**Kick-off memo: turntable laser-line 3D scanner**

The university's image reconstruction group needs a bench rig that digitises small objects. A sample turns through a line of laser light while a webcam watches, and the computer builds the shape from the pictures. We make one rig a year, in our own workshop. It has to be cheap. Processes and suppliers are open.

**What it must do**
- Take samples up to 200 mm across, 200 mm high and 1 kg, standing centred.
- Turn them at up to 15 rpm. Some samples trail leads, so the table must turn against 0.35 N m steadily and 0.55 N m for a moment.
- Scan one full turn within a minute, with a profile at least every 0.25°.
- Place surface points to within 1 mm.
- Let the user set camera and laser by hand: each over at least 200 mm of height, and each to any direction.

**Where it stands**
- On a dry indoor bench that is shared and may not be drilled. Everything, leads included, fits on 1 m × 1 m.
- The whole rig weighs at most 9 kg, since it is put away after use.
- Nothing may fall over when tilted by 10°, however the user has set it.

**What it must work with**
- The group's USB webcam: 640 × 480 pixels, 30 frames a second, 1.5 m lead. Its ball is 62 mm across, with its centre 63 mm above the underside of a soft three-legged foot. The legs reach 51 mm out, and the rear one is 11 mm high at 28 mm out. The webcam must come off again undamaged.
- A 12 V, 2 A bench supply with 4 mm sockets.
- A computer with USB and a nine-pin serial port.

**Safety**
- The beam stays below 1 mW, so nobody needs goggles.
- One switch cuts the table's drive and the laser together.

## Design

I start with the angles, because they fix the layout. A full turn within a minute at 30 frames a second allows at most 1,800 profiles. I take 1,600, which is 53 s and 0.225° each. The table must therefore be true to a fraction of 0.2°, and camera and laser must stay where they are put.

The depth reading depends on the angle between camera and laser, seen from the table. A surface that moves by e shifts the line in the picture by e times the sine of that angle. At 20° that is 0.34 e, at 55° it is 0.82 e. Near 90° the gain is small and every groove hides the line from the camera, so I set about 55°. If a 200 mm sample fills 400 of the 480 picture lines, a pixel is 0.5 mm wide and 0.6 mm deep.

**One column, and a table that stands apart**

Swinging the optics round a fixed sample would need a ring over half a metre in radius with leads trailing round it. Turning the sample needs one short spindle. I also considered a common bed under stand and table. In 14 mm steel, 650 × 165 mm, it weighs 11.8 kg, which is over the limit for the whole rig. In aluminium it weighs 4.1 kg, but it would still fix the distance to the sample. So the table is a separate box, 614 mm from the column, and the user can move it until the sample fills the picture. The price is that a knocked box means a new calibration.

Both arms hang on one ground column, 18 mm in diameter and 350 mm long. Above the boss 315 mm stay free; two collars of 33 mm leave 249 mm of travel for each.

With no bench holes, the base plate's weight holds the stand up. The worst case has both arms at the top and on one side. The camera link then pulls with 1.7 N m and the laser link with 1.5 N m. On a stand of 5.9 kg that moves the centre of mass 3.2 / 57.9 = 55 mm off the column, 127 mm up. A plate 165 mm square and 14 mm thick leaves 27 mm to its edge, so the stand tips at 12°. A 150 mm plate of that thickness would tip at 6°.

**Arms that stay put**

Each arm is 12 mm square steel tube with a 2 mm wall, welded to a turned collar. The laser head's 3 N at 322 mm from the collar bends it by 0.12 mm, which calibration takes out. A split clamp would not mark the column, but it needs a slit and an extra lug. I use one M4 set screw opposite the arm. With 2 N m on the key it presses with 2 / (0.2 × 0.004) = 2,500 N. At a friction of 0.1 on both sides of the oiled column it holds 2 × 0.1 × 2,500 × 0.009 = 4.5 N m, or 12 N at the arm's tip. Its flat point leaves a faint mark.

The webcam has to come off undamaged, so I don't touch its ball. Its foot stands on a 6 mm steel plate welded on the arm. A flat bar lies across the rear leg and two wing nuts draw it down, squeezing the soft leg from 11 to 9 mm. Both arms are cut to one length, so the camera's runs 76 mm past its plate.

The laser module, 16 mm in diameter, lies in a split aluminium clamp. It rolls there until the line is upright; then four screws grip it. The clamp sits on a bracket that slides along the arm, so the light's plane can be brought onto the table's axis.

**A table without play**

A small stepper run at 0.7 A holds 0.36 × 0.7 / 0.85 / √2 = 0.21 N m at any microstep. Driving the disc directly it would miss the 0.35 N m. An 18-tooth pinion and a 72-tooth wheel, module 1, give 0.84 N m, or about 0.75 after losses, against the 0.55 N m peak. They also give 200 × 4 × 16 = 12,800 sixteenth steps a turn, eight to a profile. At 15 rpm the motor turns at only 60 rpm. Its winding drops 0.7 × 6.3 = 4.4 V; inductance and back-EMF bring that to an estimated 7.3 V at top speed, so 12 V is enough.

Plain gears would spoil this. With each gear's teeth thinned by 0.1 mm, the table floats by 0.2 mm at 36 mm radius, or 0.32°: more than one profile. So I split the wheel. Three springs of 4 N at 27 mm turn the loose half against the pinion's other flank with 0.32 N m. In the forward direction the fixed half drives. In reverse the springs do, and more drag than that lets the play return, so scans run forwards.

The spindle runs in two 608 bearings, 45 mm apart in one bore, so they line up. The peak drag takes 0.55 / 0.036 = 15 N at the teeth; with the split wheel's springs and the 20° flanks the spindle feels about 20 N sideways, a light load for these bearings. A wave washer presses 30 N through both bearings and removes their play. The disc is black acetal, 230 × 8 mm. It reflects little and weighs 0.47 kg; aluminium would weigh 0.9 kg and nearly double the inertia. Its top is 126 mm up, so the middle of a 200 mm sample is at about 227 mm, between the webcam at 216 and the laser at 250. Putty under the sample is meant to stop it creeping.

The disc reaches well beyond the box. On feet under the box's own corners, about 14 N pressed on the rim would tip the empty table, and a hand leaning there could bring down table and sample. So the floor plate is 252 mm square and centred on the spindle, with a foot at each corner, 10 mm in from the edges. The straight lines between the feet pass 116 mm from the axis, just outside the disc's 115 mm, so no downward press on the disc tips the table. This costs 0.45 kg. The card cover ends 1 mm above the plate.

**Making one**

At one rig a year no tooling pays. The stand's welded pieces are mild steel; the column and the clamp bar are C45. Welding pulls a collar's bore out of round, so the collars are reamed after their arms are welded on. The table's frame is two laser-cut aluminium plates on four turned posts. Spindle and motor seats are bored in one set-up, since their distance sets the gear mesh. The gears are hobbed with a standard cutter. The box is closed by one folded blank of card, which carries only the grommet for the motor's leads.

**Wiring**

One board takes serial commands and makes steps; the other carries fuse, polarity diode, stop switch, motor chopper and the laser's switch. The two plugged leads between them have different plugs, four poles at 2.54 mm and five at 2.0 mm, so they can't be swapped. The motor's leads leave through a grommet, with a cable tie inside as strain relief. The webcam's slack lies coiled on the bench for the collar's full travel.

**Assembly and service**

The column goes into the boss, then the camera collar, then the laser collar. The table's frame is built round the bearing seat and covered. The pinion follows. The two wheel halves are wound and pinned with a 3 mm drill shank, slid into mesh and released. The disc goes on last; its three screws give access to the gears again.

**Check against the brief**
- Sample: 200 mm across, met on the 230 mm disc; 1 kg, met, since its 10 N rest on bearings with a static rating above 1,000 N. That the webcam and the laser's line cover the full 200 mm of height is to be tested.
- Speed and torque: 15 rpm and 0.55 N m, met by calculation for the drive. Whether the putty holds the sample against that drag is to be tested.
- Scan: 53 s and 0.225°, met.
- Accuracy of 1 mm: to be tested on a known cylinder. Disc and motor may ring at an estimated 20 to 35 Hz, depending on the sample; that is to be tested too.
- Heights: 249 mm each, met once the other collar has made way. Directions: met once the other arm and the loose wires are out of the way. The webcam stands taller than the gap between the arms, so they pass each other only when set at least 113 mm apart in height, or 147 mm with the laser head slid in over the webcam.
- Bench: about 0.9 × 0.9 m with leads, met with the arms set for a scan. An arm turned straight away from the table makes it 365 + 672 = 1,037 mm, missed, and the laser head slid out to its arm's tip adds up to 10 mm: the table and its leads must come 50 mm nearer the column. Turned away from the webcam's coil it makes 1,020 mm, or up to 1,030 mm with the head slid out, so the coil must come 30 mm nearer too.
- Mass: 8.6 kg with a light sample, met.
- Tilt: the stand tips at 12°, or about half a degree sooner with the laser slid out to its arm's tip, met. The loaded table box tips later: its feet's lines lie 116 mm out and its centre of mass below 227 mm, which gives at least 27°.
- Supply and computer: met, with 4 mm, USB and nine-pin plugs. The rig draws at most 0.6 A of the 2 A, about 7 W.
- Webcam: its foot fits the clamp. That the soft leg springs back after months at 9 mm isn't shown; if a test finds a lasting dent, the bar must be wider and press less.
- Beam: met by buying a module rated below 1 mW. Common stop switch: met; one latching switch at a corner of the driver board feeds both the table's drive and the laser.
- Cost: not costed, so "cheap" is still unproven; bought parts and workshop hours must be priced before release.

Two more weak spots stay open. There is no encoder, so a lost step goes unseen; the table needs at least an index sensor. The boards lie open on a shared bench, where a dropped tool can short them; they need a cover.

design.py (build123d, millimetres) builds the pieces and their assembly, and ends with product, the parts list, where each made piece names the folder of its shop programs. Its other words: bodies: what moves as one, the first standing still; joins: how the copies of a body hold; joints: a tree, each at 0 in the pose drawn; after: joints that move first; holds_by: the pair that keeps a setting, or hand, or load; stops: copies that meet at the end of a range; couples: gears, screws, belts and cables; followers: pushed along until they touch; springs: their two ends; cables: drawn only; order: each copy with the way it comes from, and how far; show: about six seconds of the product at work; comes_out: pulls right out; in_place: wound, tied or threaded where it sits; carries: the load of its use; yearly: how many are made in a year; spec: the ratings, loads, sizes and flows of such a product; turn: leaves its place by turning; drives: what moves each axis; tools: tool points with their payload. Part 1 of 3:

FILE: design.py
"""Turntable laser-line scanner: a steel stand with a webcam and a line laser, a geared table, a controller and a driver."""

import math

from build123d import *


UP = (Align.CENTER, Align.CENTER, Align.MIN)
DOWN = (Align.CENTER, Align.CENTER, Align.MAX)
LEAD_IN = 0.5  # chamfer on bores, spigots and shaft ends
SLIP = 0.05  # play of a sliding fit, taken off the shaft
CLEAR = {3: 3.4, 4: 4.5, 5: 5.5}  # clearance holes
SINK = {3: 6.8, 4: 9}  # ISO 10642 countersinks

# Stand
BASE, BASE_T = 165, 14  # with both arms at the top and on one side, the stand tips at 12 degrees
BOSS_D, BOSS_H, BOSS_EDGE = 56, 24, 1
STEP_D, STEP_H = 36, 11
SPIGOT_D, SPIGOT_H, BOSS_VENT = 30, 9, 14  # welded from below, inside the plate's hole
BOSS_SCREW, BOSS_SCREW_L, BOSS_SCREW_Z = 6, 16, 14  # at the back
COLUMN_D = 18
COLUMN_L, COLUMN_EDGE = 350, 1
COLLAR_D, COLLAR_H, COLLAR_EDGE = 36, 33, 1
COLLAR_SCREW, COLLAR_SCREW_L = 4, 8  # 2 N m on the key give 2500 N, which hold 4.5 N m and 500 N on the oiled column; the flat point beds in by 0.01
ARM, ARM_TIP, ARM_EDGE = 12, 365, 1
ARM_WALL = 2  # square tube
BEAD = [(13, 21, 24, 6), (18, 17.5, 19.5, 4.5), (21, 14.5, 15.5, 2.5), (24, 12.4, 12.4, 1.2)]  # the arms' fillet welds: along, wide, high, corner
CAMERA_Z, CAMERA_SWING = 141, 190
LASER_Z, LASER_SWING = 224, 62

# Camera clamp
PLATE_L, PLATE_W, PLATE_T, PLATE_REACH = 116, 80, 6, 238
PLATE_MITRE = 10  # both ends: it narrows toward the table
PLATE_BEAD = [(0, 6, 9), (2, 3.8, 8.5), (4, 0.8, 7)]  # the fillet welds at its ends: up, out, long
BAR_L, BAR_W, BAR_T, BAR_GAP, BAR_Y, BAR_EDGE = 110, 16, 5, 9, -22, 0.5
STUD, STUD_L, STUD_PITCH = 5, 30, 90  # screws, tight in the plate from below
WING_TURNS = (59, 103)

# Webcam, from the underside of its foot
WEBCAM_AT, WEBCAM_TURN = (9, 6), -10
BALL_D, BALL_Z, BALL_WALL = 62, 63, 2
NECK_D, NECK_TOP, NECK_PEG = 16.5, 31, 10
PIVOT_D, PIVOT_Z, PIVOT_TILT = 22, 15, 12  # friction ball in the foot
FOOT_D, FOOT_H, RING_T, RING_BORE = 34, 22, 2, 20.7
REAR_LEG = [(4, 17, -3, 15), (15, 20, -2, 11), (28, 19, -2, 11), (37, 20, -2, 14.5), (42, 20, -2, 16.5), (47, 16, -1, 14), (50, 11, 0, 10.5)]  # along, half width, bottom, top
FRONT_LEG = [(4, 17, -3, 17), (15, 19, -2, 15), (27, 18, 0, 14), (37, 19, 3, 17), (43, 19, 5, 20.5), (48, 15, 7, 20), (51, 10, 9, 18)]
VISOR = [(0, 17, 0, 16), (28, 15, 0, 15.5), (55, 9, 0, 15), (76, 3, 0.3, 14), (89, -4, 1.4, 12.5), (97, -12, 3.4, 10), (102, -19, 5.8, 6)]  # round from the back, upward, lift, width
VISOR_T, BADGE_D, BADGE_H = 2.6, 21, 4
BUTTON_W, BUTTON_L, BUTTON_Y, BUTTON_H = 29, 46, -4, 0.8
OUTLET_D, OUTLET_HOLE, OUTLET_DOWN, USB_D = 11.5, 7, 18, 4
USB_COIL_AT, USB_COIL_R, USB_COIL_RISE = (-600, -185), 53, 4.5  # its lead is 1.5 m long; the slack for the collar's whole range lies coiled on the floor
FOCUS_D, LENS_HOLE, LENS_D = 28, 20, 9

# Turntable
TABLE_AT, TABLE_TURN = (-292, 540), -3
DISC_D, DISC_T, DISC_Z, DISC_EDGE = 230, 8, 118, 0.5
BOX_L, BOX_H, BOX_X = 200, 100, 12  # its middle lies BOX_X to the right of the spindle
BOX_W = 130
CARD, CARD_R, CARD_LIFT, CARD_RELIEF, TAB_L, TAB_GLUE = 2, 2, 10, 2.5, 15, 0.1  # the cover ends 1 mm above the floor plate
CARD_HOLE, GROMMET_HOLE, GROMMET_Z = 16, 12, 48
COVER_SCREW_X = 50
TIE_BUNDLE, TIE_W, TIE_T, TIE_HEAD, TIE_IN = 4.4, 3.6, 1.2, (6.4, 6.2, 4.6), 7.3
FRAME_L, FRAME_W, FRAME_R = 186, 116, 8
FLOOR = 252  # square about the spindle: the lines between its feet enclose the disc, so a hand on the rim can't tip the table
TOP_T, FLOOR_T = 6, 4
BOX_FOOT_D, BOX_FOOT_TIP, BOX_FOOT_H, BOX_FOOT_IN = 16, 13.8, 5, 10  # rubber; they hold 2.4 N m on the bench
TOP_Z = BOX_H - CARD - TOP_T
TOP_WINDOW, TOP_WINDOW_X, FLOOR_WINDOW = (50, 70), 62, (130, 70)
POST_D, POST_L, POST_X, POST_Y, POST_TAP = 12, TOP_Z - FLOOR_T - BOX_FOOT_H, 134, 96, 12
MODULE, WHEEL_TEETH, PINION_TEETH, BACKLASH = 1, 72, 18, 0.1
CENTRES = MODULE * (WHEEL_TEETH + PINION_TEETH) / 2
WHEEL_T, WHEEL_Z = 8, 102
# The wheel is split: springs turn its loose half against the pinion's other flank, so the table has no play up to 0.3 N m
FIXED_T, WHEEL_BOSS_D, LOOSE_PLAY = 4, 38, 0.2
LOOSE_T = WHEEL_T - FIXED_T - LOOSE_PLAY
TAKE_UP = math.degrees(2 * BACKLASH / (MODULE * WHEEL_TEETH / 2))  # the play of both gears' teeth, at the wheel
SPRINGS, SPRING_R, SPRING_D, SPRING_WIRE, SPRING_COILS, SPRING_FREE = 3, 27, 4, 0.5, 8, 14  # 1.9 N/mm, 4 N each
SPRING_L = SPRING_FREE - SPRING_R * math.radians(360 / WHEEL_TEETH - TAKE_UP)  # wound by one tooth
SPRING_SEAT = (SPRING_L - SPRING_R * math.radians(TAKE_UP)) / 2
POCKET_L, POCKET_W, POCKET_DEEP, POCKET_RELIEF = SPRING_FREE + 0.2, 4.6, 2.2, 2
WINDING_D = 3  # a drill's shank through both halves keeps them wound until they are in mesh
PINION_T, PINION_Z, PINION_HUB_D, PINION_HUB_H, PINION_SCREW_Z = 9, 101.5, 14, 6.5, 12.2
HUB_D, HUB_T, PILOT_D, PILOT_H, HUB_PCD, HUB_SCREW_TURN = 42, 8, 16, 7, 30, 30
BEARING_BORE, BEARING_D, BEARING_W, BEARING_PITCH = 8, 22, 7, 45  # 608
BEARING_GRIP = 0.006  # the journal is ground to k5; the outer rings slip into an H7 bore, and the sprung mesh keeps each on one side of it
BEARING_TOP = 92
BEARING_BOTTOM = BEARING_TOP - BEARING_PITCH - BEARING_W
SPACER_L, INNER_SPACER = BEARING_PITCH - BEARING_W, (8.1, 11)
WAVE, WAVE_T, WAVE_H, SHIM, SHIM_T = (17.8, 21.6), 0.3, 1.2, (15, 21), 1  # 2.06 high when free, it presses 30 N through both bearings onto the seat's lip
SEAT_D, SEAT_LIP, SEAT_LIP_D, SEAT_FLANGE_D, SEAT_FLANGE_T, SEAT_PCD = 28, 3, 19, 46, 5, 37
SEAT_H = TOP_Z + TOP_T - BEARING_BOTTOM + SEAT_LIP
BORE_GROOVE, BORE_CLIP_T, SHAFT_GROOVE = (23, 1.1), 1, (7.6, 0.9)  # DIN 472 22 x 1 and DIN 471 8 x 0.8
BORE_CLIP_Z = BEARING_TOP + WAVE_H + SHIM_T
BORE_GROOVE_Z = BORE_CLIP_Z + BORE_CLIP_T - BORE_GROOVE[1] - BEARING_BOTTOM + SEAT_LIP  # from the seat's lower end
SPINDLE_TAIL, SHOULDER_D, SPINDLE_D, SPINDLE_TOP, SPINDLE_PLAY, SPINDLE_FLAT, FLAT_L = 4, 12, 10, 123, 0.03, 4.3, 8
CENTRE_HOLE = 3  # in the spindle's lower end, for the tailstock
MOTOR, MOTOR_L, MOTOR_PITCH, MOTOR_PILOT = 42.3, 40, 31, 22  # NEMA 17
MOTOR_SEAT = MOTOR_PILOT + 0.1
MOTOR_SHAFT, MOTOR_SHAFT_L, MOTOR_FLAT, MOTOR_FLAT_L = 5, 24, 2, 15
MOTOR_FRONT, MOTOR_REAR, MOTOR_CORNER, MOTOR_TAP, MOTOR_LEAD_Z = 8, 9, 4.5, 4.5, 5.5 - MOTOR_L

# Laser mount: x along the arm from the bracket's face, y toward the table, z from the arm's axis
LASER_D, LASER_L, LASER_CAP_L, LASER_NOSE = 16, 58, 10, 12
CLAMP_L, CLAMP_W, CLAMP_H, CLAMP_GAP, CLAMP_Y = 45, 30, 15, 0.6, 16
CLAMP_PITCH, CLAMP_TAP, FIX_PITCH, FIX_BORE, FIX_SEAT = (22, 30), 9, 16, 6, 3.5
FLUTE_R, FLUTE_DEEP, FLUTE_Z = 3, 1, (5, 8)  # in the saddle and in the cap
BRACKET_TOP, BRACKET_UNDER, BRACKET_LEG = 11, -17, -40
BRACKET_T, BRACKET_END, BRACKET_PLAY, BRACKET_SCREW = 25, -16, 0.2, 5
LASER_REACH = TABLE_AT[0] * math.cos(math.radians(LASER_SWING)) + TABLE_AT[1] * math.sin(math.radians(LASER_SWING))  # the laser's plane holds the table's axis
BRACKET_X = LASER_REACH - CLAMP_W / 2

# Sample
JAR, JAR_R, JAR_H, JAR_WALL, JAR_TURN = 96, 12, 210, 1, -12
JAR_SHOULDER, JAR_NECK_Z, JAR_NECK_D = 151, 184, 88
LID_D, LID_Z, LID_H, LID_BAND, LID_SLOT = 92, 190, 23, 11, 4.5
PUTTY_D, PUTTY_T, PUTTY_PITCH = 14, 1.5, (58, 76)  # a blob under each corner

# Boards, each from its front left corner
PCB_T, PITCH = 1.6, 2.54
CONTROL_AT, CONTROL_SIZE = (-371, 7), (196, 120)
PAD_W, PAD_H, PAD_IN = 13, 6, 8  # rubber feet
SERIAL_Y, SERIAL_AXIS, SERIAL_PEG_X, SERIAL_PEGS = 66, 6.3, 9.12, 25  # DE-9 socket
HOOD_SEAM, JACK_SCREW_D, JACK_HEAD_D, JACK_HEAD_L, JACK_SEAT = 0.4, 2.8, 4.5, 8, -40
PROGRAMMER_Y, PROGRAMMER_PEG_X, PROGRAMMER_PEGS = 27, 8, 4 * PITCH  # RJ12 socket
CONTROL_REGULATOR, REGULATOR_LEGS = (44, 94), 16.66  # TO-220, lying: the tab's hole, and from there to the legs
BUZZER_AT, BUZZER_D, BUZZER_H = (39, 18), 27, 9
CONTROL_LINK_AT, CONTROL_MODE_AT = (123, 52), (168, 111)
CONTROL_PINS = {"sense": (186, 28), "probe": (189, 25), "earth": (189, 19)}  # their joints lie clear of the rubber foot
RIBBON_FROM, RIBBON_TO = (127, 32), (164, 96)
DRIVER_AT, DRIVER_TURN, DRIVER_SIZE = (-416, 218), -8, (170, 120)
STANDOFF_D, STANDOFF_H, STANDOFF_IN, BOARD_HOLE, TAB_HOLE = 7, 15, 5, 3.2, 3.5
SINK_AT, SINK_W, SINK_H, SINK_BASE, FIN_L, FIN_T, FINS = (58, 80), 24, 41, 6, 26, 1.6, 5  # the middle of the face that carries the regulator
SINK_SCREW_PITCH, SINK_TAP = 11.2, 9  # from below
CHIP_W, CHIP_TAB, CHIP_HOLE_Z, CHIP_LEGS_Y, CHIP_PAD = 10, 1.3, 18, 3.15, 2  # TO-220, standing
DRIVER_LINK_AT, DRIVER_MODE_AT = (88, 99), (140, 14)
MOTOR_TERMINAL_AT, TERMINAL_PITCH, TERMINAL_PROP_X = (76, 112), 5, 100  # a fifth standoff takes the screwdriver's push
SWITCH_AT, SWITCH, SWITCH_CAP_D, SWITCH_CAP_H = (150, 100), (12, 12, 8), 10, 9  # the common stop, near a standoff that takes the push
DRIVER_PINS = {"plus": (83, 6), "minus": (34, 12), "laser minus": (23, 52), "laser plus": (14, 66), "ready": (152, 7)}
PIN_D, PIN_H = 1.3, 11
HEADER_H, PLUG_H, CONTACT_GRIP = 3, 12, 0.04  # the 12 V link: KK 254, four poles
LOOM_POLES, LOOM_PITCH, LOOM_PIN, LOOM_Y = 5, 2, 0.5, -0.55  # the 5 V loom: JST PH, whose plugs and the link's don't go into each other's headers
SHROUD, SHROUD_WALL, SHROUD_FLOOR, LOOM_KEY, LOOM_PLUG_TOP = (11.9, 4.5, 6), 0.5, 1.5, 7, 8
CLIP_L, CLIP_LIFT, RED_CLIP_LEAN, BLACK_CLIP_LEAN = 54, 4, 30, -53
LONG_BOOT_L = 78
STRIP_AT, STRIP_TILT = (-428, 335, 52), 213
POLES, POLE_PITCH, STRIP_W, STRIP_H, POLE_Z, POLE_SCREW_Y = 8, 10, 19, 15.5, 3.9, 4.8


def polar(radius, angle):
    return radius * math.cos(math.radians(angle)), radius * math.sin(math.radians(angle))


def turned(outline):
    """A half section of (radius, z) points, to be revolved about Z."""
    with BuildSketch(Plane.XZ) as section:
        Polygon(*outline, align=None)
    return section.sketch


def sleeve_outline(bore, outside, length, edge, lead_in):
    r, R = bore / 2, outside / 2
    return [(r + lead_in, 0), (R - edge, 0), (R, edge), (R, length - edge), (R - edge, length), (r + lead_in, length), (r, length - lead_in), (r, lead_in)]


def gear_outline(teeth):
    """Involute teeth of 20 degrees, the first on +X."""
    pitch, pressure = MODULE * teeth / 2, math.radians(20)
    base, tip, root = pitch * math.cos(pressure), pitch + MODULE, pitch - 1.25 * MODULE
    involute = lambda a: math.tan(a) - a
    half = lambda r: math.degrees((math.pi * MODULE / 2 - BACKLASH) / (2 * pitch) + involute(pressure) - involute(math.acos(min(base / r, 1))))
    start = max(base, root)
    left, right = [[polar(r, side * half(r)) for r in (start, (start + tip) / 2, tip)] for side in (1, -1)]
    with BuildSketch() as tooth:
        with BuildLine():
            ThreePointArc(*left)
            ThreePointArc(left[2], (tip, 0), right[2])
            ThreePointArc(*right)
            Polyline(right[0], polar(root - MODULE, -half(start)), polar(root - MODULE, half(start)), left[0])
        make_face()
    with BuildSketch() as outline:
        Circle(root)
        with PolarLocations(0, teeth):
            add(tooth.sketch)
    return outline.sketch


STUDS = [(side * STUD_PITCH / 2, BAR_Y) for side in (-1, 1)]
POSTS = [(BOX_X + i * POST_X / 2, j * POST_Y / 2) for i in (-1, 1) for j in (-1, 1)]
COVER_HOLES = [(BOX_X + side * COVER_SCREW_X, -side * POST_Y / 2) for side in (-1, 1)]
MOTOR_HOLES = [(-CENTRES + i * MOTOR_PITCH / 2, j * MOTOR_PITCH / 2) for i in (-1, 1) for j in (-1, 1)]
SEAT_HOLES = [polar(SEAT_PCD / 2, a) for a in (45, 135, 225, 315)]
DISC_HOLES = [polar(HUB_PCD / 2, a) for a in (0, 120, 240)]
WHEEL_HOLES = [polar(HUB_PCD / 2, a) for a in (60, 180, 300)]
SPRING_TURNS = [360 * k / SPRINGS for k in range(SPRINGS)]
WINDING_HOLE = polar(SPRING_R, 180 / SPRINGS)
BOX_FEET = [(i * (FLOOR / 2 - BOX_FOOT_IN), j * (FLOOR / 2 - BOX_FOOT_IN)) for i in (-1, 1) for j in (-1, 1)]
PUTTY = [(i * PUTTY_PITCH[0] / 2, j * PUTTY_PITCH[1] / 2) for i in (-1, 1) for j in (-1, 1)]
CLAMP_HOLES = [(i * CLAMP_PITCH[0] / 2, j * CLAMP_PITCH[1] / 2) for i in (-1, 1) for j in (-1, 1)]
FIX_HOLES = [(0, j * FIX_PITCH / 2) for j in (-1, 1)]
CLAMP_AT = (CLAMP_W / 2, CLAMP_Y + CLAMP_L / 2)
PADS = [(x, y) for x in (PAD_IN, CONTROL_SIZE[0] - PAD_IN) for y in (PAD_IN, CONTROL_SIZE[1] - PAD_IN)]
STANDOFFS = [(x, y) for x in (STANDOFF_IN, DRIVER_SIZE[0] - STANDOFF_IN) for y in (STANDOFF_IN, DRIVER_SIZE[1] - STANDOFF_IN)] + [(TERMINAL_PROP_X, DRIVER_SIZE[1] - STANDOFF_IN)]
JACK_SCREWS = [Location((JACK_SEAT, side * SERIAL_PEGS / 2, SERIAL_AXIS), (0, -90, 0)) for side in (-1, 1)]
SINK_HOLES = [(side * SINK_SCREW_PITCH / 2, -SINK_BASE / 2) for side in (-1, 1)]
BOSS_OUTLINE = [
    (BOSS_VENT / 2 + LEAD_IN, -SPIGOT_H), ((SPIGOT_D - 2 * SLIP) / 2 - LEAD_IN, -SPIGOT_H), ((SPIGOT_D - 2 * SLIP) / 2, LEAD_IN - SPIGOT_H), ((SPIGOT_D - 2 * SLIP) / 2, 0),
    (BOSS_D / 2, 0), (BOSS_D / 2, BOSS_H - BOSS_EDGE), (BOSS_D / 2 - BOSS_EDGE, BOSS_H), (STEP_D / 2, BOSS_H),
    (STEP_D / 2, BOSS_H + STEP_H - LEAD_IN), (STEP_D / 2 - LEAD_IN, BOSS_H + STEP_H), (COLUMN_D / 2 + LEAD_IN, BOSS_H + STEP_H),
    (COLUMN_D / 2, BOSS_H + STEP_H - LEAD_IN), (COLUMN_D / 2, 0), (BOSS_VENT / 2, 0), (BOSS_VENT / 2, LEAD_IN - SPIGOT_H)]


# The stand

def make_base_plate():
    with BuildPart() as plate:
        Box(BASE, BASE, BASE_T, align=UP)
        Hole(SPIGOT_D / 2)
        chamfer(plate.edges().group_by(Axis.Z)[-1], LEAD_IN)
    return plate.part


def make_boss():
    with BuildPart() as boss:
        revolve(turned(BOSS_OUTLINE), Axis.Z)
        with Locations(Location((0, 0, BOSS_SCREW_Z), (-90, 0, 0))):
            Cylinder(BOSS_SCREW / 2, BOSS_D, align=UP, mode=Mode.SUBTRACT)
    return boss.part


def make_column():
    with BuildPart() as column:
        Cylinder((COLUMN_D - SLIP) / 2, COLUMN_L, align=UP)
        chamfer(column.edges().filter_by(GeomType.CIRCLE), COLUMN_EDGE)
    return column.part


def make_collar():
    with BuildPart() as collar:
        revolve(turned(sleeve_outline(COLUMN_D, COLLAR_D, COLLAR_H, COLLAR_EDGE, LEAD_IN)), Axis.Z)
        with Locations(Location((0, 0, COLLAR_H / 2), (0, -90, 0))):
            Cylinder(COLLAR_SCREW / 2, COLLAR_D, align=UP, mode=Mode.SUBTRACT)  # opposite the arm
    return collar.part


def make_arm():
    with BuildPart() as arm:
        with BuildSketch(Plane.YZ):
            RectangleRounded(ARM, ARM, ARM_EDGE)
            Rectangle(ARM - 2 * ARM_WALL, ARM - 2 * ARM_WALL, mode=Mode.SUBTRACT)
        extrude(amount=ARM_TIP)
        Cylinder(COLLAR_D / 2, 2 * ARM, mode=Mode.SUBTRACT)  # saddle for the collar
    return arm.part


def make_weld_bead():
    with BuildPart() as bead:
        for along, wide, high, corner in BEAD:
            with BuildSketch(Plane.YZ.offset(along)):
                RectangleRounded(wide, high, corner)
        loft()
        with BuildSketch(Plane.YZ):
            RectangleRounded(ARM, ARM, ARM_EDGE)
        extrude(amount=COLLAR_D, mode=Mode.SUBTRACT)
        Cylinder(COLLAR_D / 2, COLLAR_H, mode=Mode.SUBTRACT)
    return bead.part


def make_plate_bead():
    """It lies on z = 0, against the plate's end at x = 0."""
    with BuildPart() as bead:
        for up, out, long in PLATE_BEAD:
            with BuildSketch(Plane.XY.offset(up)):
                RectangleRounded(2 * out, long, out / 2)
        loft()
        split(bisect_by=Plane.YZ)
    return bead.part


def make_camera_plate():
    with BuildPart() as plate:
        with BuildSketch():
            Trapezoid(PLATE_L, PLATE_W, 90 - PLATE_MITRE)
        extrude(amount=PLATE_T)
        with Locations(*STUDS):
            Hole(STUD / 2)
    return plate.part


def make_clamp_bar():
    with BuildPart() as bar:
        with BuildSketch(Plane.YZ):
            RectangleRounded(BAR_W, BAR_T, BAR_EDGE, align=(Align.CENTER, Align.MIN))
        extrude(amount=BAR_L / 2, both=True)
        with GridLocations(STUD_PITCH, 1, 2, 1):
            Hole(CLEAR[STUD] / 2)
    return bar.part


# The laser mount

def make_laser_bracket():
    far = CLAMP_Y + CLAMP_L
    with BuildPart() as bracket:
        with BuildSketch(Plane.YZ) as outline:
            Polygon((BRACKET_END, BRACKET_UNDER), (CLAMP_Y, BRACKET_UNDER), (CLAMP_Y, BRACKET_LEG), (far, BRACKET_LEG), (far, BRACKET_TOP), (BRACKET_END, BRACKET_TOP), align=None)
            Rectangle(ARM + BRACKET_PLAY, ARM + BRACKET_PLAY, mode=Mode.SUBTRACT)
        extrude(amount=BRACKET_T)
        with Locations(Location((BRACKET_T / 2, 0, 0), (90, 0, 0))):
            Cylinder(BRACKET_SCREW / 2, -BRACKET_END, align=UP, mode=Mode.SUBTRACT)
        with Locations((*CLAMP_AT, BRACKET_TOP)), Locations(*FIX_HOLES):
            Hole(3 / 2, CLAMP_TAP + 3)
    return bracket.part


def clamp_section(height, axis_z, flute_z):
    """One half of the laser clamp, seen along the laser."""
    with BuildSketch(Plane.XZ) as section:
        Rectangle(CLAMP_W, height, align=(Align.CENTER, Align.MIN))
        with Locations((0, axis_z)):
            Circle(LASER_D / 2, mode=Mode.SUBTRACT)
        with Locations(*[(side * (CLAMP_W / 2 + FLUTE_R - FLUTE_DEEP), flute_z) for side in (-1, 1)]):
            Circle(FLUTE_R, mode=Mode.SUBTRACT)
    return section.sketch


def make_laser_saddle():
    with BuildPart() as saddle:
        extrude(clamp_section(CLAMP_H, CLAMP_H, FLUTE_Z[0]), CLAMP_L / 2, both=True)
        with Locations((0, 0, CLAMP_H)):
            with Locations(*CLAMP_HOLES):
                Hole(3 / 2)
            with Locations(*FIX_HOLES):
                CounterBoreHole(CLEAR[3] / 2, FIX_BORE / 2, CLAMP_H - FIX_SEAT)
    return saddle.part


def make_laser_cap():
    with BuildPart() as cap:
        extrude(clamp_section(CLAMP_H - CLAMP_GAP, -CLAMP_GAP, FLUTE_Z[1] - CLAMP_GAP), CLAMP_L / 2, both=True)
        with Locations(*CLAMP_HOLES):
            Hole(CLEAR[3] / 2)
    return cap.part


def make_laser_barrel():
    """The module shines along +Z; its rear cap lies below z = 0."""
    with BuildPart() as barrel:
        Cylinder(LASER_D / 2, LASER_L, align=UP)
        chamfer(barrel.edges().sort_by(Axis.Z)[-1], LEAD_IN)
        with Locations((0, 0, LASER_L)):
            Hole(LENS_D / 2, 4)
    return barrel.part


def make_laser_end():
    with BuildPart() as end:
        Cylinder(LASER_D / 2, LASER_CAP_L, align=DOWN)
        fillet(end.edges().sort_by(Axis.Z)[0], 1.5)
        with Locations((0, 0, -LASER_CAP_L)):
            Cylinder(1.8, 3, align=UP, mode=Mode.SUBTRACT)
    return end.part


def make_laser_lens():
    with BuildPart() as lens:
        with Locations((0, 0, LASER_L - 4)):
            Cylinder(LENS_D / 2, 2.5, align=UP)
    return lens.part


# The turntable

def make_disc():
    with BuildPart() as disc:
        Cylinder(DISC_D / 2, DISC_T, align=UP)
        Hole(PILOT_D / 2)
        chamfer(disc.edges().group_by(Axis.Z)[-1], DISC_EDGE)
        with Locations((0, 0, DISC_T)), Locations(*DISC_HOLES):
            CounterSinkHole(CLEAR[4] / 2, SINK[4] / 2, counter_sink_angle=90)
    return disc.part


def make_hub():
    r, pilot, R, top = SPINDLE_D / 2, (PILOT_D - SLIP) / 2, HUB_D / 2, WHEEL_T + HUB_T + PILOT_H
    with BuildPart() as hub:
        revolve(turned([(r + 0.3, 0), (pilot - LEAD_IN, 0), (pilot, LEAD_IN), (pilot, WHEEL_T), (R - LEAD_IN, WHEEL_T), (R, WHEEL_T + LEAD_IN),
                        (R, WHEEL_T + HUB_T - LEAD_IN), (R - LEAD_IN, WHEEL_T + HUB_T), (pilot, WHEEL_T + HUB_T), (pilot, top - LEAD_IN),
                        (pilot - LEAD_IN, top), (r, top), (r, 0.3)]), Axis.Z)
        with Locations(*DISC_HOLES, *WHEEL_HOLES):
            Hole(4 / 2)
        with Locations(Rot(0, 0, HUB_SCREW_TURN) * Location((0, 0, WHEEL_T + HUB_T / 2), (0, 90, 0))):
            Cylinder(4 / 2, HUB_D, align=UP, mode=Mode.SUBTRACT)
    return hub.part


def spring_pockets(side):
    """Half a room for each spring; it ends at the spring's seat, behind (-1) or ahead (1), where reliefs clear the corners."""
    with BuildSketch() as pockets:
        with Locations(*[Rot(0, 0, turn) * Pos(SPRING_R, side * (SPRING_SEAT - POCKET_L / 2)) for turn in SPRING_TURNS]):
            Rectangle(POCKET_W, POCKET_L)
            with GridLocations(POCKET_W, POCKET_L - POCKET_RELIEF, 2, 2):
                Circle(POCKET_RELIEF / 2)
    return pockets.sketch


def make_wheel():
    with BuildPart() as wheel:
        extrude(gear_outline(WHEEL_TEETH), FIXED_T)
        extrude(Pos(0, 0, FIXED_T) * spring_pockets(-1), -POCKET_DEEP, mode=Mode.SUBTRACT)
        Cylinder((WHEEL_BOSS_D - LOOSE_PLAY) / 2, WHEEL_T, align=UP)
        Hole(PILOT_D / 2)
        chamfer(wheel.edges().group_by(Axis.Z)[-1], LEAD_IN)
        with Locations(*[Location((x, y, 0), (180, 0, 0)) for x, y in WHEEL_HOLES]):
            CounterSinkHole(CLEAR[4] / 2, SINK[4] / 2, counter_sink_angle=90)
        with Locations(WINDING_HOLE):
            Hole(WINDING_D / 2)
    return wheel.part


def make_loose_wheel():
    """It turns on the wheel's boss, under the hub's flange."""
    with BuildPart() as wheel:
        extrude(gear_outline(WHEEL_TEETH), LOOSE_T)
        Hole(WHEEL_BOSS_D / 2)
        chamfer(wheel.edges().group_by(Axis.Z)[0].sort_by(SortBy.LENGTH)[-1], LEAD_IN)
        extrude(spring_pockets(1), POCKET_DEEP, mode=Mode.SUBTRACT)
        with Locations(WINDING_HOLE):
            Hole(WINDING_D / 2)
    return wheel.part


def make_wheel_spring():
    with BuildPart() as spring:
        Cylinder(SPRING_D / 2, SPRING_L, align=UP)
        Hole(SPRING_D / 2 - SPRING_WIRE)
    return spring.part


def make_pinion():
    with BuildPart() as pinion:
        extrude(gear_outline(PINION_TEETH), PINION_T)
        Cylinder(PINION_HUB_D / 2, PINION_T + PINION_HUB_H, align=UP)
        Hole(MOTOR_SHAFT / 2)
        chamfer(pinion.edges().group_by(Axis.Z)[-1].sort_by(SortBy.LENGTH)[-1], 0.3)
        chamfer(pinion.edges().group_by(Axis.Z)[0].sort_by(SortBy.LENGTH)[-1], 0.3)
        with Locations(Location((0, 0, PINION_SCREW_Z), (0, 90, 0))):
            Cylinder(3 / 2, PINION_HUB_D, align=UP, mode=Mode.SUBTRACT)
    return pinion.part


def make_spindle():
    """z = 0 is the shoulder that stands on the upper bearing."""
    r, groove, top_r = (BEARING_BORE + BEARING_GRIP) / 2, SHAFT_GROOVE[0] / 2, (SPINDLE_D - SPINDLE_PLAY) / 2
    clip, seat, top = BEARING_BOTTOM - BEARING_TOP, WHEEL_Z - BEARING_TOP, SPINDLE_TOP - BEARING_TOP
    end = clip - SPINDLE_TAIL
    with BuildPart() as spindle:
        revolve(turned([(0, end + CENTRE_HOLE / 2), (CENTRE_HOLE / 2, end), (r - LEAD_IN, end), (r, end + LEAD_IN),
                        (r, clip - SHAFT_GROOVE[1]), (groove, clip - SHAFT_GROOVE[1]), (groove, clip), (r, clip),
                        (r, 0), (SHOULDER_D / 2, 0), (SHOULDER_D / 2, seat), (top_r, seat), (top_r, top - LEAD_IN), (top_r - LEAD_IN, top), (0, top)]), Axis.Z)
        with Locations((SPINDLE_FLAT, 0, seat + WHEEL_T + HUB_T / 2)):
            Box(SPINDLE_D, SPINDLE_D, FLAT_L, align=(Align.MIN, Align.CENTER, Align.CENTER), mode=Mode.SUBTRACT)
    return spindle.part


def make_bearing_seat():
    r, R, flange, groove = BEARING_D / 2, SEAT_D / 2, SEAT_FLANGE_D / 2, BORE_GROOVE[0] / 2
    face, clip, spigot = SEAT_H - TOP_T, BORE_GROOVE_Z, (SEAT_D - SLIP) / 2
    with BuildPart() as seat:
        revolve(turned([(SEAT_LIP_D / 2, 0), (R - LEAD_IN, 0), (R, LEAD_IN), (R, face - SEAT_FLANGE_T), (flange, face - SEAT_FLANGE_T), (flange, face), (spigot, face),
                        (spigot, SEAT_H - LEAD_IN), (spigot - LEAD_IN, SEAT_H), (r + LEAD_IN, SEAT_H), (r, SEAT_H - LEAD_IN), (r, clip + BORE_GROOVE[1]),
                        (groove, clip + BORE_GROOVE[1]), (groove, clip), (r, clip), (r, SEAT_LIP), (SEAT_LIP_D / 2, SEAT_LIP)]), Axis.Z)
        with Locations(*SEAT_HOLES):
            Hole(CLEAR[4] / 2)
    return seat.part


def make_inner_spacer():
    with BuildPart() as spacer:
        Cylinder(INNER_SPACER[1] / 2, SPACER_L, align=UP)
        Hole(INNER_SPACER[0] / 2)
    return spacer.part


def make_wave_washer():
    """Three waves, at its working height."""
    rise = (WAVE_H - WAVE_T) / 2
    rims = [Edge.make_spline([(*polar(d / 2, a), rise + polar(rise, 3 * a)[0]) for a in range(0, 360, 10)], periodic=True) for d in WAVE]
    with BuildPart() as washer:
        extrude(Face.make_surface_from_curves(*rims), amount=WAVE_T, dir=(0, 0, 1))
    return washer.part


def make_shim_ring():
    with BuildPart() as ring:
        Cylinder(SHIM[1] / 2, SHIM_T, align=UP)
        Hole(SHIM[0] / 2)
    return ring.part


def make_top_plate():
    with BuildPart() as plate:
        with BuildSketch():
            with Locations((BOX_X, 0)):
                RectangleRounded(FRAME_L, FRAME_W, FRAME_R)
            with Locations((TOP_WINDOW_X, 0)):
                RectangleRounded(*TOP_WINDOW, FRAME_R, mode=Mode.SUBTRACT)
            Circle(SEAT_D / 2, mode=Mode.SUBTRACT)
            with Locations((-CENTRES, 0)):
                Circle(MOTOR_SEAT / 2, mode=Mode.SUBTRACT)  # NEMA 17 pilot
        extrude(amount=TOP_T)
        with Locations((0, 0, TOP_T)):
            with Locations(*POSTS):
                CounterSinkHole(CLEAR[4] / 2, SINK[4] / 2, counter_sink_angle=90)
            with Locations(*MOTOR_HOLES):
                CounterSinkHole(CLEAR[3] / 2, SINK[3] / 2, counter_sink_angle=90)
            with Locations(*SEAT_HOLES):
                Hole(4 / 2)
            with Locations(*COVER_HOLES):
                Hole(3 / 2)
    return plate.part


def make_floor_plate():
    with BuildPart() as plate:
        with BuildSketch():
            RectangleRounded(FLOOR, FLOOR, FRAME_R)
            with Locations((BOX_X, 0)):
                RectangleRounded(*FLOOR_WINDOW, FRAME_R, mode=Mode.SUBTRACT)
        extrude(amount=FLOOR_T)
        with Locations(*[Location((x, y, 0), (180, 0, 0)) for x, y in POSTS]):
            CounterSinkHole(CLEAR[4] / 2, SINK[4] / 2, counter_sink_angle=90)
    return plate.part


def make_box_foot():
    with BuildPart() as foot:
        Cone(BOX_FOOT_TIP / 2, BOX_FOOT_D / 2, BOX_FOOT_H, align=UP)
        fillet(foot.edges().group_by(Axis.Z)[0], 1.5)
    return foot.part


def make_post():
    with BuildPart() as post:
        Cylinder(POST_D / 2, POST_L, align=UP)
        chamfer(post.edges().filter_by(GeomType.CIRCLE), LEAD_IN)
        with Locations(Location((0, 0, POST_L)), Location((0, 0, 0), (180, 0, 0))):
            Hole(4 / 2, POST_TAP + 3)
    return post.part


def folded(width, depth):
    """A channel of card, open downward: outside width, and depth below its top at y = 0."""
    with BuildSketch() as channel:
        RectangleRounded(width, 4 * depth, CARD_R + CARD, align=(Align.CENTER, Align.MAX))
        with Locations((0, -CARD)):
            RectangleRounded(width - 2 * CARD, 4 * depth, CARD_R, align=(Align.CENTER, Align.MAX), mode=Mode.SUBTRACT)
        Rectangle(width, depth, align=(Align.CENTER, Align.MAX), mode=Mode.INTERSECT)
    return channel.sketch


def make_box_cover():
    """One blank: top, four walls, and a tab at each corner that is glued inside the end walls."""
    fold, wall = CARD_R + CARD, BOX_H - CARD_LIFT
    front, ends, tabs = folded(BOX_W, wall), folded(BOX_L, wall), folded(BOX_L - 2 * (CARD + TAB_GLUE), fold + TAB_L)
    with BuildPart() as cover:
        extrude(Plane.YZ * Pos(0, BOX_H) * front, BOX_L / 2 - CARD - TAB_GLUE - fold, both=True)
        extrude(Plane.XZ * Pos(0, BOX_H) * ends, BOX_W / 2 - fold - CARD, both=True)
        for turn in (0, 180):
            extrude(Rot(0, 0, turn) * Pos(0, BOX_W / 2, CARD_LIFT) * tabs, wall - fold - CARD_RELIEF)
        with Locations((-BOX_X, 0, BOX_H), (-BOX_X - CENTRES, 0, BOX_H)):
            Hole(CARD_HOLE / 2, 2 * CARD)
        with Locations((-BOX_X, 0, BOX_H)), Locations(*COVER_HOLES):
            Hole(CLEAR[3] / 2, 2 * CARD)
        with Locations(Location((-BOX_L / 2, 0, GROMMET_Z), (0, -90, 0))):
            Hole(GROMMET_HOLE / 2, 2 * CARD)
    return cover.part


def motor_block(top, tall):
    with BuildPart() as block:
        with Locations((0, 0, top)):
            Box(MOTOR, MOTOR, tall, align=DOWN)
        chamfer(block.edges().filter_by(Axis.Z), MOTOR_CORNER)
    return block.part


def make_motor_caps():
    front, rear = motor_block(0, MOTOR_FRONT), motor_block(MOTOR_REAR - MOTOR_L, MOTOR_REAR)
    with BuildPart() as caps:
        add([front, rear])
        Cylinder(MOTOR_PILOT / 2, 2, align=UP)
        with Locations((0, 0, 2)):
            Hole(MOTOR_SHAFT / 2 + 0.1, MOTOR_FRONT + 1)
        with GridLocations(MOTOR_PITCH, MOTOR_PITCH, 2, 2):
            Hole(3 / 2, MOTOR_TAP)
        with Locations((-MOTOR / 2, 0, MOTOR_LEAD_Z)):
            Box(4, 7, 3, mode=Mode.SUBTRACT)  # the leads come out here
    return caps.part


def make_motor_stator():
    return motor_block(-MOTOR_FRONT, MOTOR_L - MOTOR_FRONT - MOTOR_REAR)


def make_motor_shaft():
    with BuildPart() as shaft:
        with Locations((0, 0, MOTOR_SHAFT_L)):
            Cylinder(MOTOR_SHAFT / 2, MOTOR_SHAFT_L + MOTOR_FRONT - 1.2, align=DOWN)
        chamfer(shaft.edges().sort_by(Axis.Z)[-1], 0.3)
        with Locations((MOTOR_FLAT, 0, MOTOR_SHAFT_L)):
            Box(MOTOR_SHAFT, MOTOR_SHAFT, MOTOR_FLAT_L, align=(Align.MIN, Align.CENTER, Align.MAX), mode=Mode.SUBTRACT)
    return shaft.part


def make_bearing_inner():
    with BuildPart() as ring:
        Cylinder(12.5 / 2, BEARING_W, align=UP)
        Hole(BEARING_BORE / 2)
        chamfer(ring.edges().filter_by(GeomType.CIRCLE).group_by(SortBy.RADIUS)[0], 0.3)
    return ring.part


def make_bearing_outer():
    with BuildPart() as ring:
        Cylinder(BEARING_D / 2, BEARING_W, align=UP)
        chamfer(ring.edges().filter_by(GeomType.CIRCLE), 0.3)
        Hole(12.6 / 2)
        with Locations(Location((0, 0, BEARING_W)), Location((0, 0, 0), (180, 0, 0))):
            Hole(18.5 / 2, 0.3)  # the shields lie below the faces
    return ring.part


def make_shaft_circlip():
    inner = SHAFT_GROOVE[0] / 2
    with BuildPart() as ring:
        with BuildSketch():
            with Locations((0, 0.3)):
                Circle(inner + 1.2)
            with Locations((-2.1, -2.3), (2.1, -2.3)):
                Rectangle(2.4, 7, align=(Align.CENTER, Align.MAX))
            Circle(inner + 3.2, mode=Mode.INTERSECT)
            Circle(inner, mode=Mode.SUBTRACT)
            Rectangle(1.8, 10, align=(Align.CENTER, Align.MAX), mode=Mode.SUBTRACT)
            with Locations((-2.1, -5.4), (2.1, -5.4)):
                Circle(0.6, mode=Mode.SUBTRACT)
        extrude(amount=0.8)
    return ring.part


def make_bore_circlip():
    outer = BORE_GROOVE[0] / 2
    with BuildPart() as ring:
        with BuildSketch():
            Circle(outer)
            with Locations((0, -0.5)):
                Circle(outer - 2, mode=Mode.SUBTRACT)
            with Locations((-4.5, -8.3), (4.5, -8.3)):
                Circle(2)
                Circle(1, mode=Mode.SUBTRACT)
            Rectangle(5.1, 2 * outer, align=(Align.CENTER, Align.MAX), mode=Mode.SUBTRACT)
        extrude(amount=BORE_CLIP_T)
    return ring.part


def make_grommet():
    with BuildPart() as grommet:
        with Locations((0, 0, 1), (0, 0, -CARD - 1)):
            Cylinder(GROMMET_HOLE / 2 + 2, 2)
        fillet(grommet.edges().filter_by(GeomType.CIRCLE), 0.8)
        Cylinder(GROMMET_HOLE / 2, CARD, align=DOWN)
        Hole(GROMMET_HOLE / 2 - 2)
    return grommet.part


def make_cable_tie():
    """Drawn tight round wires that run along Y; on the motor's leads, its head stops against the grommet."""
    r, (long, _, high) = TIE_BUNDLE / 2, TIE_HEAD
    with BuildPart() as tie:
        with Locations((-r - TIE_T / 2, 0, -r - high / 2)):
            Box(*TIE_HEAD)
            fillet(tie.edges().filter_by(Axis.Z), long / 5)
            fillet(tie.faces().sort_by(Axis.Z)[0].edges(), TIE_T / 3)
            Box(2 * TIE_T, TIE_W + 0.6, high, mode=Mode.SUBTRACT)
            Box(TIE_T, TIE_W, high)  # the tail, cut flush
        with BuildSketch(Plane.XZ):
            for radius, mode in ((r + TIE_T, Mode.ADD), (r, Mode.SUBTRACT)):
                Circle(radius, mode=mode)
                Rectangle(radius, radius, align=Align.MAX, mode=mode)
        extrude(amount=TIE_W / 2, both=True)
    return tie.part


# The webcam: it looks along +Y; ball, visor and optics are built about the ball's centre

def on_ball(around, upward):
    """The way out of the ball, so far round from its back and so far above its equator."""
    flat, z = polar(1, upward)
    return Vector(*polar(flat, around - 90), z)


def webcam_shell(side):
    R, neck = BALL_D / 2, NECK_TOP - BALL_Z
    with BuildPart() as shell:
        with BuildSketch(Plane.XZ):
            with BuildLine():
                ball = CenterArc((0, 0), R, 90, -152)
                TangentArc(ball @ 1, (NECK_D / 2, neck), tangent=ball % 1)
                Polyline((NECK_D / 2, neck), (0, neck), (0, R))
            make_face()
        revolve(axis=Axis.Z)
        Sphere(R - BALL_WALL, mode=Mode.SUBTRACT)
        Cylinder(NECK_PEG / 2, BALL_D, align=DOWN, mode=Mode.SUBTRACT)
        with Locations(Plane((0, 0, 0), z_dir=(0, 1, 0))):
            Cylinder(LENS_HOLE / 2, BALL_D, align=UP, mode=Mode.SUBTRACT)
        with Locations(Plane((0, 0, 0), z_dir=on_ball(0, -OUTLET_DOWN))):
            Cylinder(OUTLET_HOLE / 2, BALL_D, align=UP, mode=Mode.SUBTRACT)
        split(bisect_by=Plane.YZ.offset(side * 0.15), keep=Keep.TOP if side > 0 else Keep.BOTTOM)  # the seam
    return shell.part


def make_webcam_left_shell():
    return webcam_shell(-1)


def make_webcam_right_shell():
    return webcam_shell(1)


def make_webcam_visor():
    R = BALL_D / 2
    rows = [(-a, *rest) for a, *rest in VISOR[:0:-1]] + VISOR
    middles = [on_ball(a, up) * (R + lift + VISOR_T / 2) for a, up, lift, _ in rows]
    with BuildPart() as visor:
        for k, (middle, row) in enumerate(zip(middles, rows)):
            way = (middles[min(k + 1, len(rows) - 1)] - middles[max(k - 1, 0)]).normalized()
            out = (middle - way * middle.dot(way)).normalized()
            with BuildSketch(Plane(middle - out * 0.4, x_dir=out, z_dir=way)):
                RectangleRounded(VISOR_T + 0.8, row[3], 1.2)
        loft()
        with BuildPart(Plane((0, 0, 0), z_dir=on_ball(0, VISOR[0][1]))):
            Cylinder(BADGE_D / 2, BALL_D, align=UP)
            Sphere(R + BADGE_H, rotation=(90, 0, 0), mode=Mode.INTERSECT)
        Sphere(R, rotation=(0, 0, 90), mode=Mode.SUBTRACT)
    return visor.part


def make_webcam_button():
    with BuildPart() as button:
        with BuildSketch():
            with Locations((0, BUTTON_Y)):
                Ellipse(BUTTON_W / 2, BUTTON_L / 2)
        extrude(amount=BALL_D)
        Sphere(BALL_D / 2 + BUTTON_H, rotation=(0, 90, 0), mode=Mode.INTERSECT)
        Sphere(BALL_D / 2, rotation=(0, 90, 0), mode=Mode.SUBTRACT)
        with Locations(Plane((0, 0, 0), z_dir=on_ball(0, VISOR[0][1]))):
            Cylinder(BADGE_D / 2 + 0.2, BALL_D, align=UP, mode=Mode.SUBTRACT)
    return button.part


def make_webcam_outlet():
    """The cable's grommet, along +Z."""
    R = BALL_D / 2
    with BuildPart() as outlet:
        Cylinder(OUTLET_D / 2, R + 1.5, align=UP)
        fillet(outlet.edges().sort_by(Axis.Z)[-1], 1)
        Sphere(R, mode=Mode.SUBTRACT)
        with Locations((0, 0, R - 4)):
            Cylinder(OUTLET_HOLE / 2, 5, align=UP)
        Hole(USB_D / 2 + 0.1)
    return outlet.part


def make_webcam_optics():
    """Lens holder and focus ring, along +Z."""
    R = BALL_D / 2
    with BuildPart() as optics:
        Cylinder(FOCUS_D / 2, R + 3, align=UP)
        fillet(optics.edges().sort_by(Axis.Z)[-1], 1.5)
        Sphere(R, mode=Mode.SUBTRACT)
        with Locations((0, 0, 8)):
            Cylinder(LENS_HOLE / 2, R - 7, align=UP)
        Hole(LENS_D / 2)
        with Locations((0, 0, R + 3)):
            Cone(LENS_D / 2, LENS_HOLE / 2, 4, align=DOWN, mode=Mode.SUBTRACT)
            with PolarLocations(FOCUS_D / 2 + 0.3, 18):
                Cylinder(0.9, 7, align=DOWN, mode=Mode.SUBTRACT)
    return optics.part


def make_webcam_lens():
    with BuildPart() as lens:
        with Locations((0, 0, BALL_D / 2 - 7)):
            Cylinder(LENS_D / 2, 6, align=UP)
        fillet(lens.edges().sort_by(Axis.Z)[-1], 2)
    return lens.part


def make_webcam_board():
    """Image sensor in front, processor and memory behind."""
    with BuildPart() as board:
        with Locations((0, 0, 8)):
            Box(42, 42, 1.2, align=DOWN)
        Sphere(BALL_D / 2 - BALL_WALL, mode=Mode.INTERSECT)
        with Locations((0, 0, 8)):
            Box(6, 6, 1.5, align=UP)
        with Locations((-11, 5, 6.8), (11, -5, 6.8)):
            Box(12, 12, 1.4, align=DOWN)
        with Locations((0, 0, 6.8)):
            Box(8, 6, 5, align=DOWN)  # the cable's plug
    return board.part


def make_webcam_neck():
    with BuildPart() as neck:
        with Locations((0, 0, PIVOT_Z)):
            Sphere(PIVOT_D / 2)
            Cylinder(NECK_D / 2, NECK_TOP - PIVOT_Z, align=UP)
            Cylinder(NECK_PEG / 2, NECK_TOP - PIVOT_Z + 5, align=UP)
    return neck.part


def make_webcam_ring():
    with BuildPart() as ring:
        with Locations((0, 0, FOOT_H)):
            Cylinder(FOOT_D / 2, RING_T, align=UP)
        fillet(ring.edges().sort_by(Axis.Z)[-1], 1)
        Hole(RING_BORE / 2)
    return ring.part


def webcam_leg(rows, turn):
    with BuildPart() as leg:
        for along, half, bottom, top in rows:
            with BuildSketch(Plane((*polar(along, turn), (bottom + top) / 2), x_dir=(*polar(1, turn + 90), 0), z_dir=(*polar(1, turn), 0))):
                Ellipse(half, (top - bottom) / 2)
        loft()
    return leg.part


def make_webcam_foot():
    """Three soft legs; the rear one is pressed flat where the bar lies on it."""
    legs = [webcam_leg(REAR_LEG, 270), webcam_leg(FRONT_LEG, 30), webcam_leg(FRONT_LEG, 150)]
    with BuildPart() as foot:
        with BuildSketch(Plane.XZ):
            with BuildLine():
                Polyline((FOOT_D / 2, FOOT_H), (0, FOOT_H), (0, -1), (FOOT_D / 2 - 3, -1), (FOOT_D / 2 - 3, FOOT_H - 9))
                ThreePointArc((FOOT_D / 2 - 3, FOOT_H - 9), (FOOT_D / 2 - 0.3, FOOT_H - 4.5), (FOOT_D / 2, FOOT_H))
            make_face()
        revolve(axis=Axis.Z)
        for leg in legs:
            add(leg)
        split(bisect_by=Plane.XY)
        with Locations(Rot(0, 0, -WEBCAM_TURN) * Pos(-WEBCAM_AT[0], BAR_Y - WEBCAM_AT[1], BAR_GAP)):
            Box(BAR_L, BAR_W + 0.4, FOOT_H, align=UP, mode=Mode.SUBTRACT)
        with Locations((0, 0, PIVOT_Z)):
            Sphere(PIVOT_D / 2, mode=Mode.SUBTRACT)
        with Locations((0, 0, FOOT_H)):
            Hole(RING_BORE / 2, FOOT_H - PIVOT_Z - 2)
    return foot.part


# The sample

def jar_body(inset):
    with BuildPart() as body:
        with BuildSketch(Plane.XZ):
            with BuildLine():
                corner, neck = (JAR - 2 * JAR_R) / math.sqrt(2) + JAR_R + 0.5 - inset, JAR_NECK_D / 2 - inset
                Polyline((neck, JAR_NECK_Z - inset), (neck, JAR_H + inset), (0, JAR_H + inset), (0, inset), (corner - 9, inset), (corner, 12), (corner, JAR_SHOULDER))
                TangentArc((corner, JAR_SHOULDER), (neck, JAR_NECK_Z - inset), tangent=(0, 1))
            make_face()
        revolve(axis=Axis.Z)
        with BuildPart(mode=Mode.INTERSECT) as prism:
            with BuildSketch(Plane.XY.offset(inset)):
                RectangleRounded(JAR - 2 * inset, JAR - 2 * inset, JAR_R - inset)
            extrude(amount=JAR_H + 5)
            fillet(prism.edges().group_by(Axis.Z)[0], 6 - inset)
    return body.part


def make_jar():
    outside, inside = jar_body(0), jar_body(JAR_WALL)
    with BuildPart() as jar:
        add(outside)
        with Locations((0, 0, LID_Z)):
            Cylinder(LID_D / 2 - 0.5, 2.5, align=DOWN)
        with Locations((0, 0, LID_Z + LID_BAND)):
            Cylinder(LID_D / 2 - 1.2, LID_SLOT, align=UP)
        add(inside, mode=Mode.SUBTRACT)
    return jar.part


def make_jar_lid():
    with BuildPart() as lid:
        Cylinder(LID_D / 2, LID_H, align=UP)
        fillet(lid.edges().sort_by(Axis.Z)[-1], 2)
        Cylinder(JAR_NECK_D / 2, JAR_H - LID_Z, align=UP, mode=Mode.SUBTRACT)
        with BuildSketch(Plane.XY.offset(LID_BAND)):
            Circle(LID_D)
            with Locations(Rot(0, 0, 19)):
                Rectangle(21, LID_D, align=(Align.CENTER, Align.MAX), mode=Mode.SUBTRACT)  # the hinge joins band and top
            Circle(LID_D / 2 - 1.2)
        extrude(amount=LID_SLOT, mode=Mode.SUBTRACT)
    return lid.part


def make_putty():
    with BuildPart() as blob:
        Cylinder(PUTTY_D / 2, PUTTY_T, align=UP)
        fillet(blob.edges().filter_by(GeomType.CIRCLE), 0.4 * PUTTY_T)
    return blob.part


# The electrics

def make_controller_board():
    with BuildPart() as board:
        Box(*CONTROL_SIZE, PCB_T, align=Align.MIN)
        for at, apart in (((SERIAL_PEG_X, SERIAL_Y), SERIAL_PEGS), ((PROGRAMMER_PEG_X, PROGRAMMER_Y), PROGRAMMER_PEGS)):
            with Locations(at), GridLocations(1, apart, 1, 2):
                Hole(BOARD_HOLE / 2)
        with Locations(CONTROL_REGULATOR):
            Hole(TAB_HOLE / 2)
    return board.part


def make_driver_board():
    with BuildPart() as board:
        Box(*DRIVER_SIZE, PCB_T, align=Align.MIN)
        with Locations(*STANDOFFS):
            Hole(BOARD_HOLE / 2)
        with Locations(SINK_AT), Locations(*SINK_HOLES):
            Hole(BOARD_HOLE / 2)
    return board.part


def make_rubber_pad():
    with BuildPart() as pad:
        with BuildSketch():
            RectangleRounded(PAD_W, PAD_W, 3)
        extrude(amount=-PAD_H, taper=18)
    return pad.part


def make_standoff():
    with BuildPart() as standoff:
        with BuildSketch():
            RegularPolygon(STANDOFF_D / 2, 6)
        extrude(amount=STANDOFF_H)
        Hole(3 / 2)
    return standoff.part


def d_shape(grow):
    """The DE-9 shell, seen along X."""
    with BuildSketch(Plane.YZ) as shape:
        with Locations((0, SERIAL_AXIS)):
            Trapezoid(17.4 + 2 * grow, 7.9 + 2 * grow, 80, rotation=180)
        fillet(shape.vertices(), 2.4 + grow)
    return shape.sketch

def make_serial_socket():
    """Its flange lies at the board's edge, x = 0."""
    with BuildPart() as socket:
        with BuildSketch(Plane.XZ):
            Polygon((0, 0), (18, 0), (18, 9), (14, 12.5), (0, 12.5), align=None)
        extrude(amount=31 / 2, both=True)
        extrude(d_shape(0), -6)
        with Locations(*[Location((0, y, SERIAL_AXIS), (0, -90, 0)) for y in (-SERIAL_PEGS / 2, SERIAL_PEGS / 2)]):
            Cylinder(2.4, 5, align=UP)  # screw locks
    return socket.part


def make_serial_shell():
    with BuildPart() as shell:
        with Locations((-6, 0, SERIAL_AXIS)):
            Box(1, 31, 12.5, align=(Align.MAX, Align.CENTER, Align.CENTER))
        extrude(Pos(-0.5, 0) * d_shape(0.5), -5.5)
        extrude(d_shape(-CONTACT_GRIP / 2), -6, mode=Mode.SUBTRACT)
    return shell.part


def make_serial_nose():
    """The cable's female end, for the computer's DE-9 plug."""
    with BuildPart() as nose:
        with Locations((-6, 0, SERIAL_AXIS)):
            Box(1, 31, 12.5, align=(Align.MAX, Align.CENTER, Align.CENTER))
        extrude(d_shape(0), -6)
        for row, count in ((1.42, 5), (-1.42, 4)):
            with Locations(Location((0, 0, SERIAL_AXIS + row), (0, 90, 0))), GridLocations(1, 2.77, 1, count):
                Hole(0.55, 5)
    return nose.part


def make_serial_hood():
    with BuildPart() as hood:
        with BuildSketch(Plane.XY.offset(SERIAL_AXIS)) as outline:
            Polygon((-7, -16.5), (-7, 16.5), (-36, 16.5), (-50, 7), (-56, 7), (-56, -7), (-50, -7), (-36, -16.5), align=None)
        extrude(amount=8, both=True)
        fillet(hood.edges(), 1)
        with BuildSketch(Plane.XY.offset(SERIAL_AXIS - 4)):
            add(outline.sketch_local)
            offset(amount=-HOOD_SEAM, mode=Mode.SUBTRACT)
        extrude(amount=HOOD_SEAM, mode=Mode.SUBTRACT)  # the seam between its halves
        with Locations(Location((-56, 0, SERIAL_AXIS), (0, -90, 0))):
            Hole(2.7, 4)
        with Locations(*JACK_SCREWS):
            Hole(JACK_SCREW_D / 2)
            Cylinder(JACK_HEAD_D / 2 + 0.2, 2 * JACK_HEAD_L, align=UP, mode=Mode.SUBTRACT)
    return hood.part


def make_jack_screw():
    """Its threaded tip, in the socket's screw lock, is left off."""
    with BuildPart() as screw:
        Cylinder(JACK_HEAD_D / 2, JACK_HEAD_L, align=UP)
        fillet(screw.edges().sort_by(Axis.Z)[-1], 0.8)
        Cylinder(JACK_SCREW_D / 2, -JACK_SEAT - 7, align=DOWN)
        with Locations((0, 0, JACK_HEAD_L)):
            Box(0.6, JACK_HEAD_D, 1, align=DOWN, mode=Mode.SUBTRACT)
    return screw.part


def make_buzzer():
    with BuildPart() as buzzer:
        Cylinder(BUZZER_D / 2, BUZZER_H, align=UP)
        fillet(buzzer.edges().sort_by(Axis.Z)[-1], 1.2)
        with Locations((0, 0, BUZZER_H)):
            Hole(1.5, 3)
    return buzzer.part


def make_header():
    """Four pins along Y, and a wall that keys the plug."""
    with BuildPart() as header:
        Box(5.8, 4 * PITCH, HEADER_H, align=UP)
        with Locations((2.5, 0)):
            Box(0.8, 3 * PITCH, HEADER_H + 7, align=UP)
        with GridLocations(1, PITCH, 1, 4):
            Box(0.64, 0.64, HEADER_H + 7, align=UP)
    return header.part


def make_header_plug():
    with BuildPart() as plug:
        with Locations((0, 0, HEADER_H)):
            Box(4.2, 4 * PITCH + 0.6, PLUG_H, align=UP)
            with GridLocations(1, PITCH, 1, 4):
                Box(0.64 - CONTACT_GRIP, 0.64 - CONTACT_GRIP, 7.5, align=UP, mode=Mode.SUBTRACT)
        with Locations((0, 0, HEADER_H + PLUG_H)), GridLocations(1, PITCH, 1, 4):
            Hole(0.9, 3)
    return plug.part


def make_loom_header():
    """Five pins along X, in a shroud whose window keys the plug."""
    long, wide, high = SHROUD
    with BuildPart() as header:
        with Locations((0, LOOM_Y)):
            Box(*SHROUD, align=UP)
        with Locations((0, LOOM_Y, SHROUD_FLOOR)):
            Box(long - 2 * SHROUD_WALL, wide - 2 * SHROUD_WALL, high, align=UP, mode=Mode.SUBTRACT)
            Box(LOOM_KEY, wide, high, align=(Align.CENTER, Align.MIN, Align.MIN), mode=Mode.SUBTRACT)
        with GridLocations(LOOM_PITCH, 1, LOOM_POLES, 1):
            Box(LOOM_PIN, LOOM_PIN, high - 1, align=UP)
    return header.part


def make_loom_plug():
    long, wide, high = SHROUD
    with BuildPart() as plug:
        with Locations((0, LOOM_Y, SHROUD_FLOOR)):
            Box(long - 2 * SHROUD_WALL - 0.2, wide - 2 * SHROUD_WALL - 0.2, LOOM_PLUG_TOP - SHROUD_FLOOR, align=UP)
            Box(LOOM_KEY - 0.2, wide / 2, LOOM_PLUG_TOP - SHROUD_FLOOR, align=(Align.CENTER, Align.MIN, Align.MIN))
        with GridLocations(LOOM_PITCH, 1, LOOM_POLES, 1):
            Box(LOOM_PIN - CONTACT_GRIP, LOOM_PIN - CONTACT_GRIP, high - 0.7, align=UP, mode=Mode.SUBTRACT)
            with Locations((0, 0, LOOM_PLUG_TOP)):
                Hole(0.8, 2.3)
    return plug.part


def make_heat_sink():
    """Its face lies on y = 0, and the fins point to -Y."""
    with BuildPart() as sink:
        with BuildSketch():
            Rectangle(SINK_W, SINK_BASE, align=(Align.CENTER, Align.MAX))
            with GridLocations((SINK_W - FIN_T) / (FINS - 1), 1, FINS, 1):
                Rectangle(FIN_T, SINK_BASE + FIN_L, align=(Align.CENTER, Align.MAX))
        extrude(amount=SINK_H)
        with Locations(Location((0, 0, CHIP_HOLE_Z), (-90, 0, 0))):
            Hole(3 / 2, SINK_BASE)
        with Locations(*[Location((x, y, 0), (180, 0, 0)) for x, y in SINK_HOLES]):
            Hole(3 / 2, SINK_TAP)
    return sink.part


def make_regulator():
    """Its tab lies on y = 0."""
    with BuildPart() as chip:
        with Locations((0, 0, 5.2)):
            Box(CHIP_W, CHIP_TAB, 15.6, align=(Align.CENTER, Align.MIN, Align.MIN))
            Box(CHIP_W, 4.4, 9.2, align=(Align.CENTER, Align.MIN, Align.MIN))
        with Locations((0, CHIP_LEGS_Y)), GridLocations(PITCH, 1, 3, 1):
            Box(0.8, 0.5, 5.2, align=UP)
            Cone(CHIP_PAD / 2, 0.5, CHIP_PAD / 2, align=UP)  # the solder's fillet on its pad
        with Locations(Location((0, CHIP_TAB, CHIP_HOLE_Z), (-90, 0, 0))):
            Hole(3.7 / 2, CHIP_TAB)
    return chip.part


def make_stop_switch():
    with BuildPart() as switch:
        Box(*SWITCH, align=UP)
        with Locations((0, 0, SWITCH[2])):
            Cylinder(SWITCH_CAP_D / 2, SWITCH_CAP_H, align=UP)
        fillet(switch.edges().sort_by(Axis.Z)[-1], 1)
    return switch.part


def make_solder_pin():
    with BuildPart() as pin:
        Cylinder(PIN_D / 2, PIN_H, align=UP)
        Cylinder(1.2, 0.8, align=UP)
    return pin.part


def make_clip_jaws():
    """From the tips at z = -2; the jaws close across Y on a pin."""
    with BuildPart() as jaws:
        for z, wide, high in ((-2, 3.5, 3.6), (20, 7, 8), (28, 7, 8)):
            with BuildSketch(Plane.XY.offset(z)):
                RectangleRounded(wide, high, 1)
        loft(ruled=True)
        Box(12, PIN_D, 30, mode=Mode.SUBTRACT)
        with Locations(*[(side * (1.9 + z * 0.08), 0, z) for side in (-1, 1) for z in (1, 4, 7, 10, 13)]):
            Box(1, 2.6, 1.4, mode=Mode.SUBTRACT)  # teeth
    return jaws.part
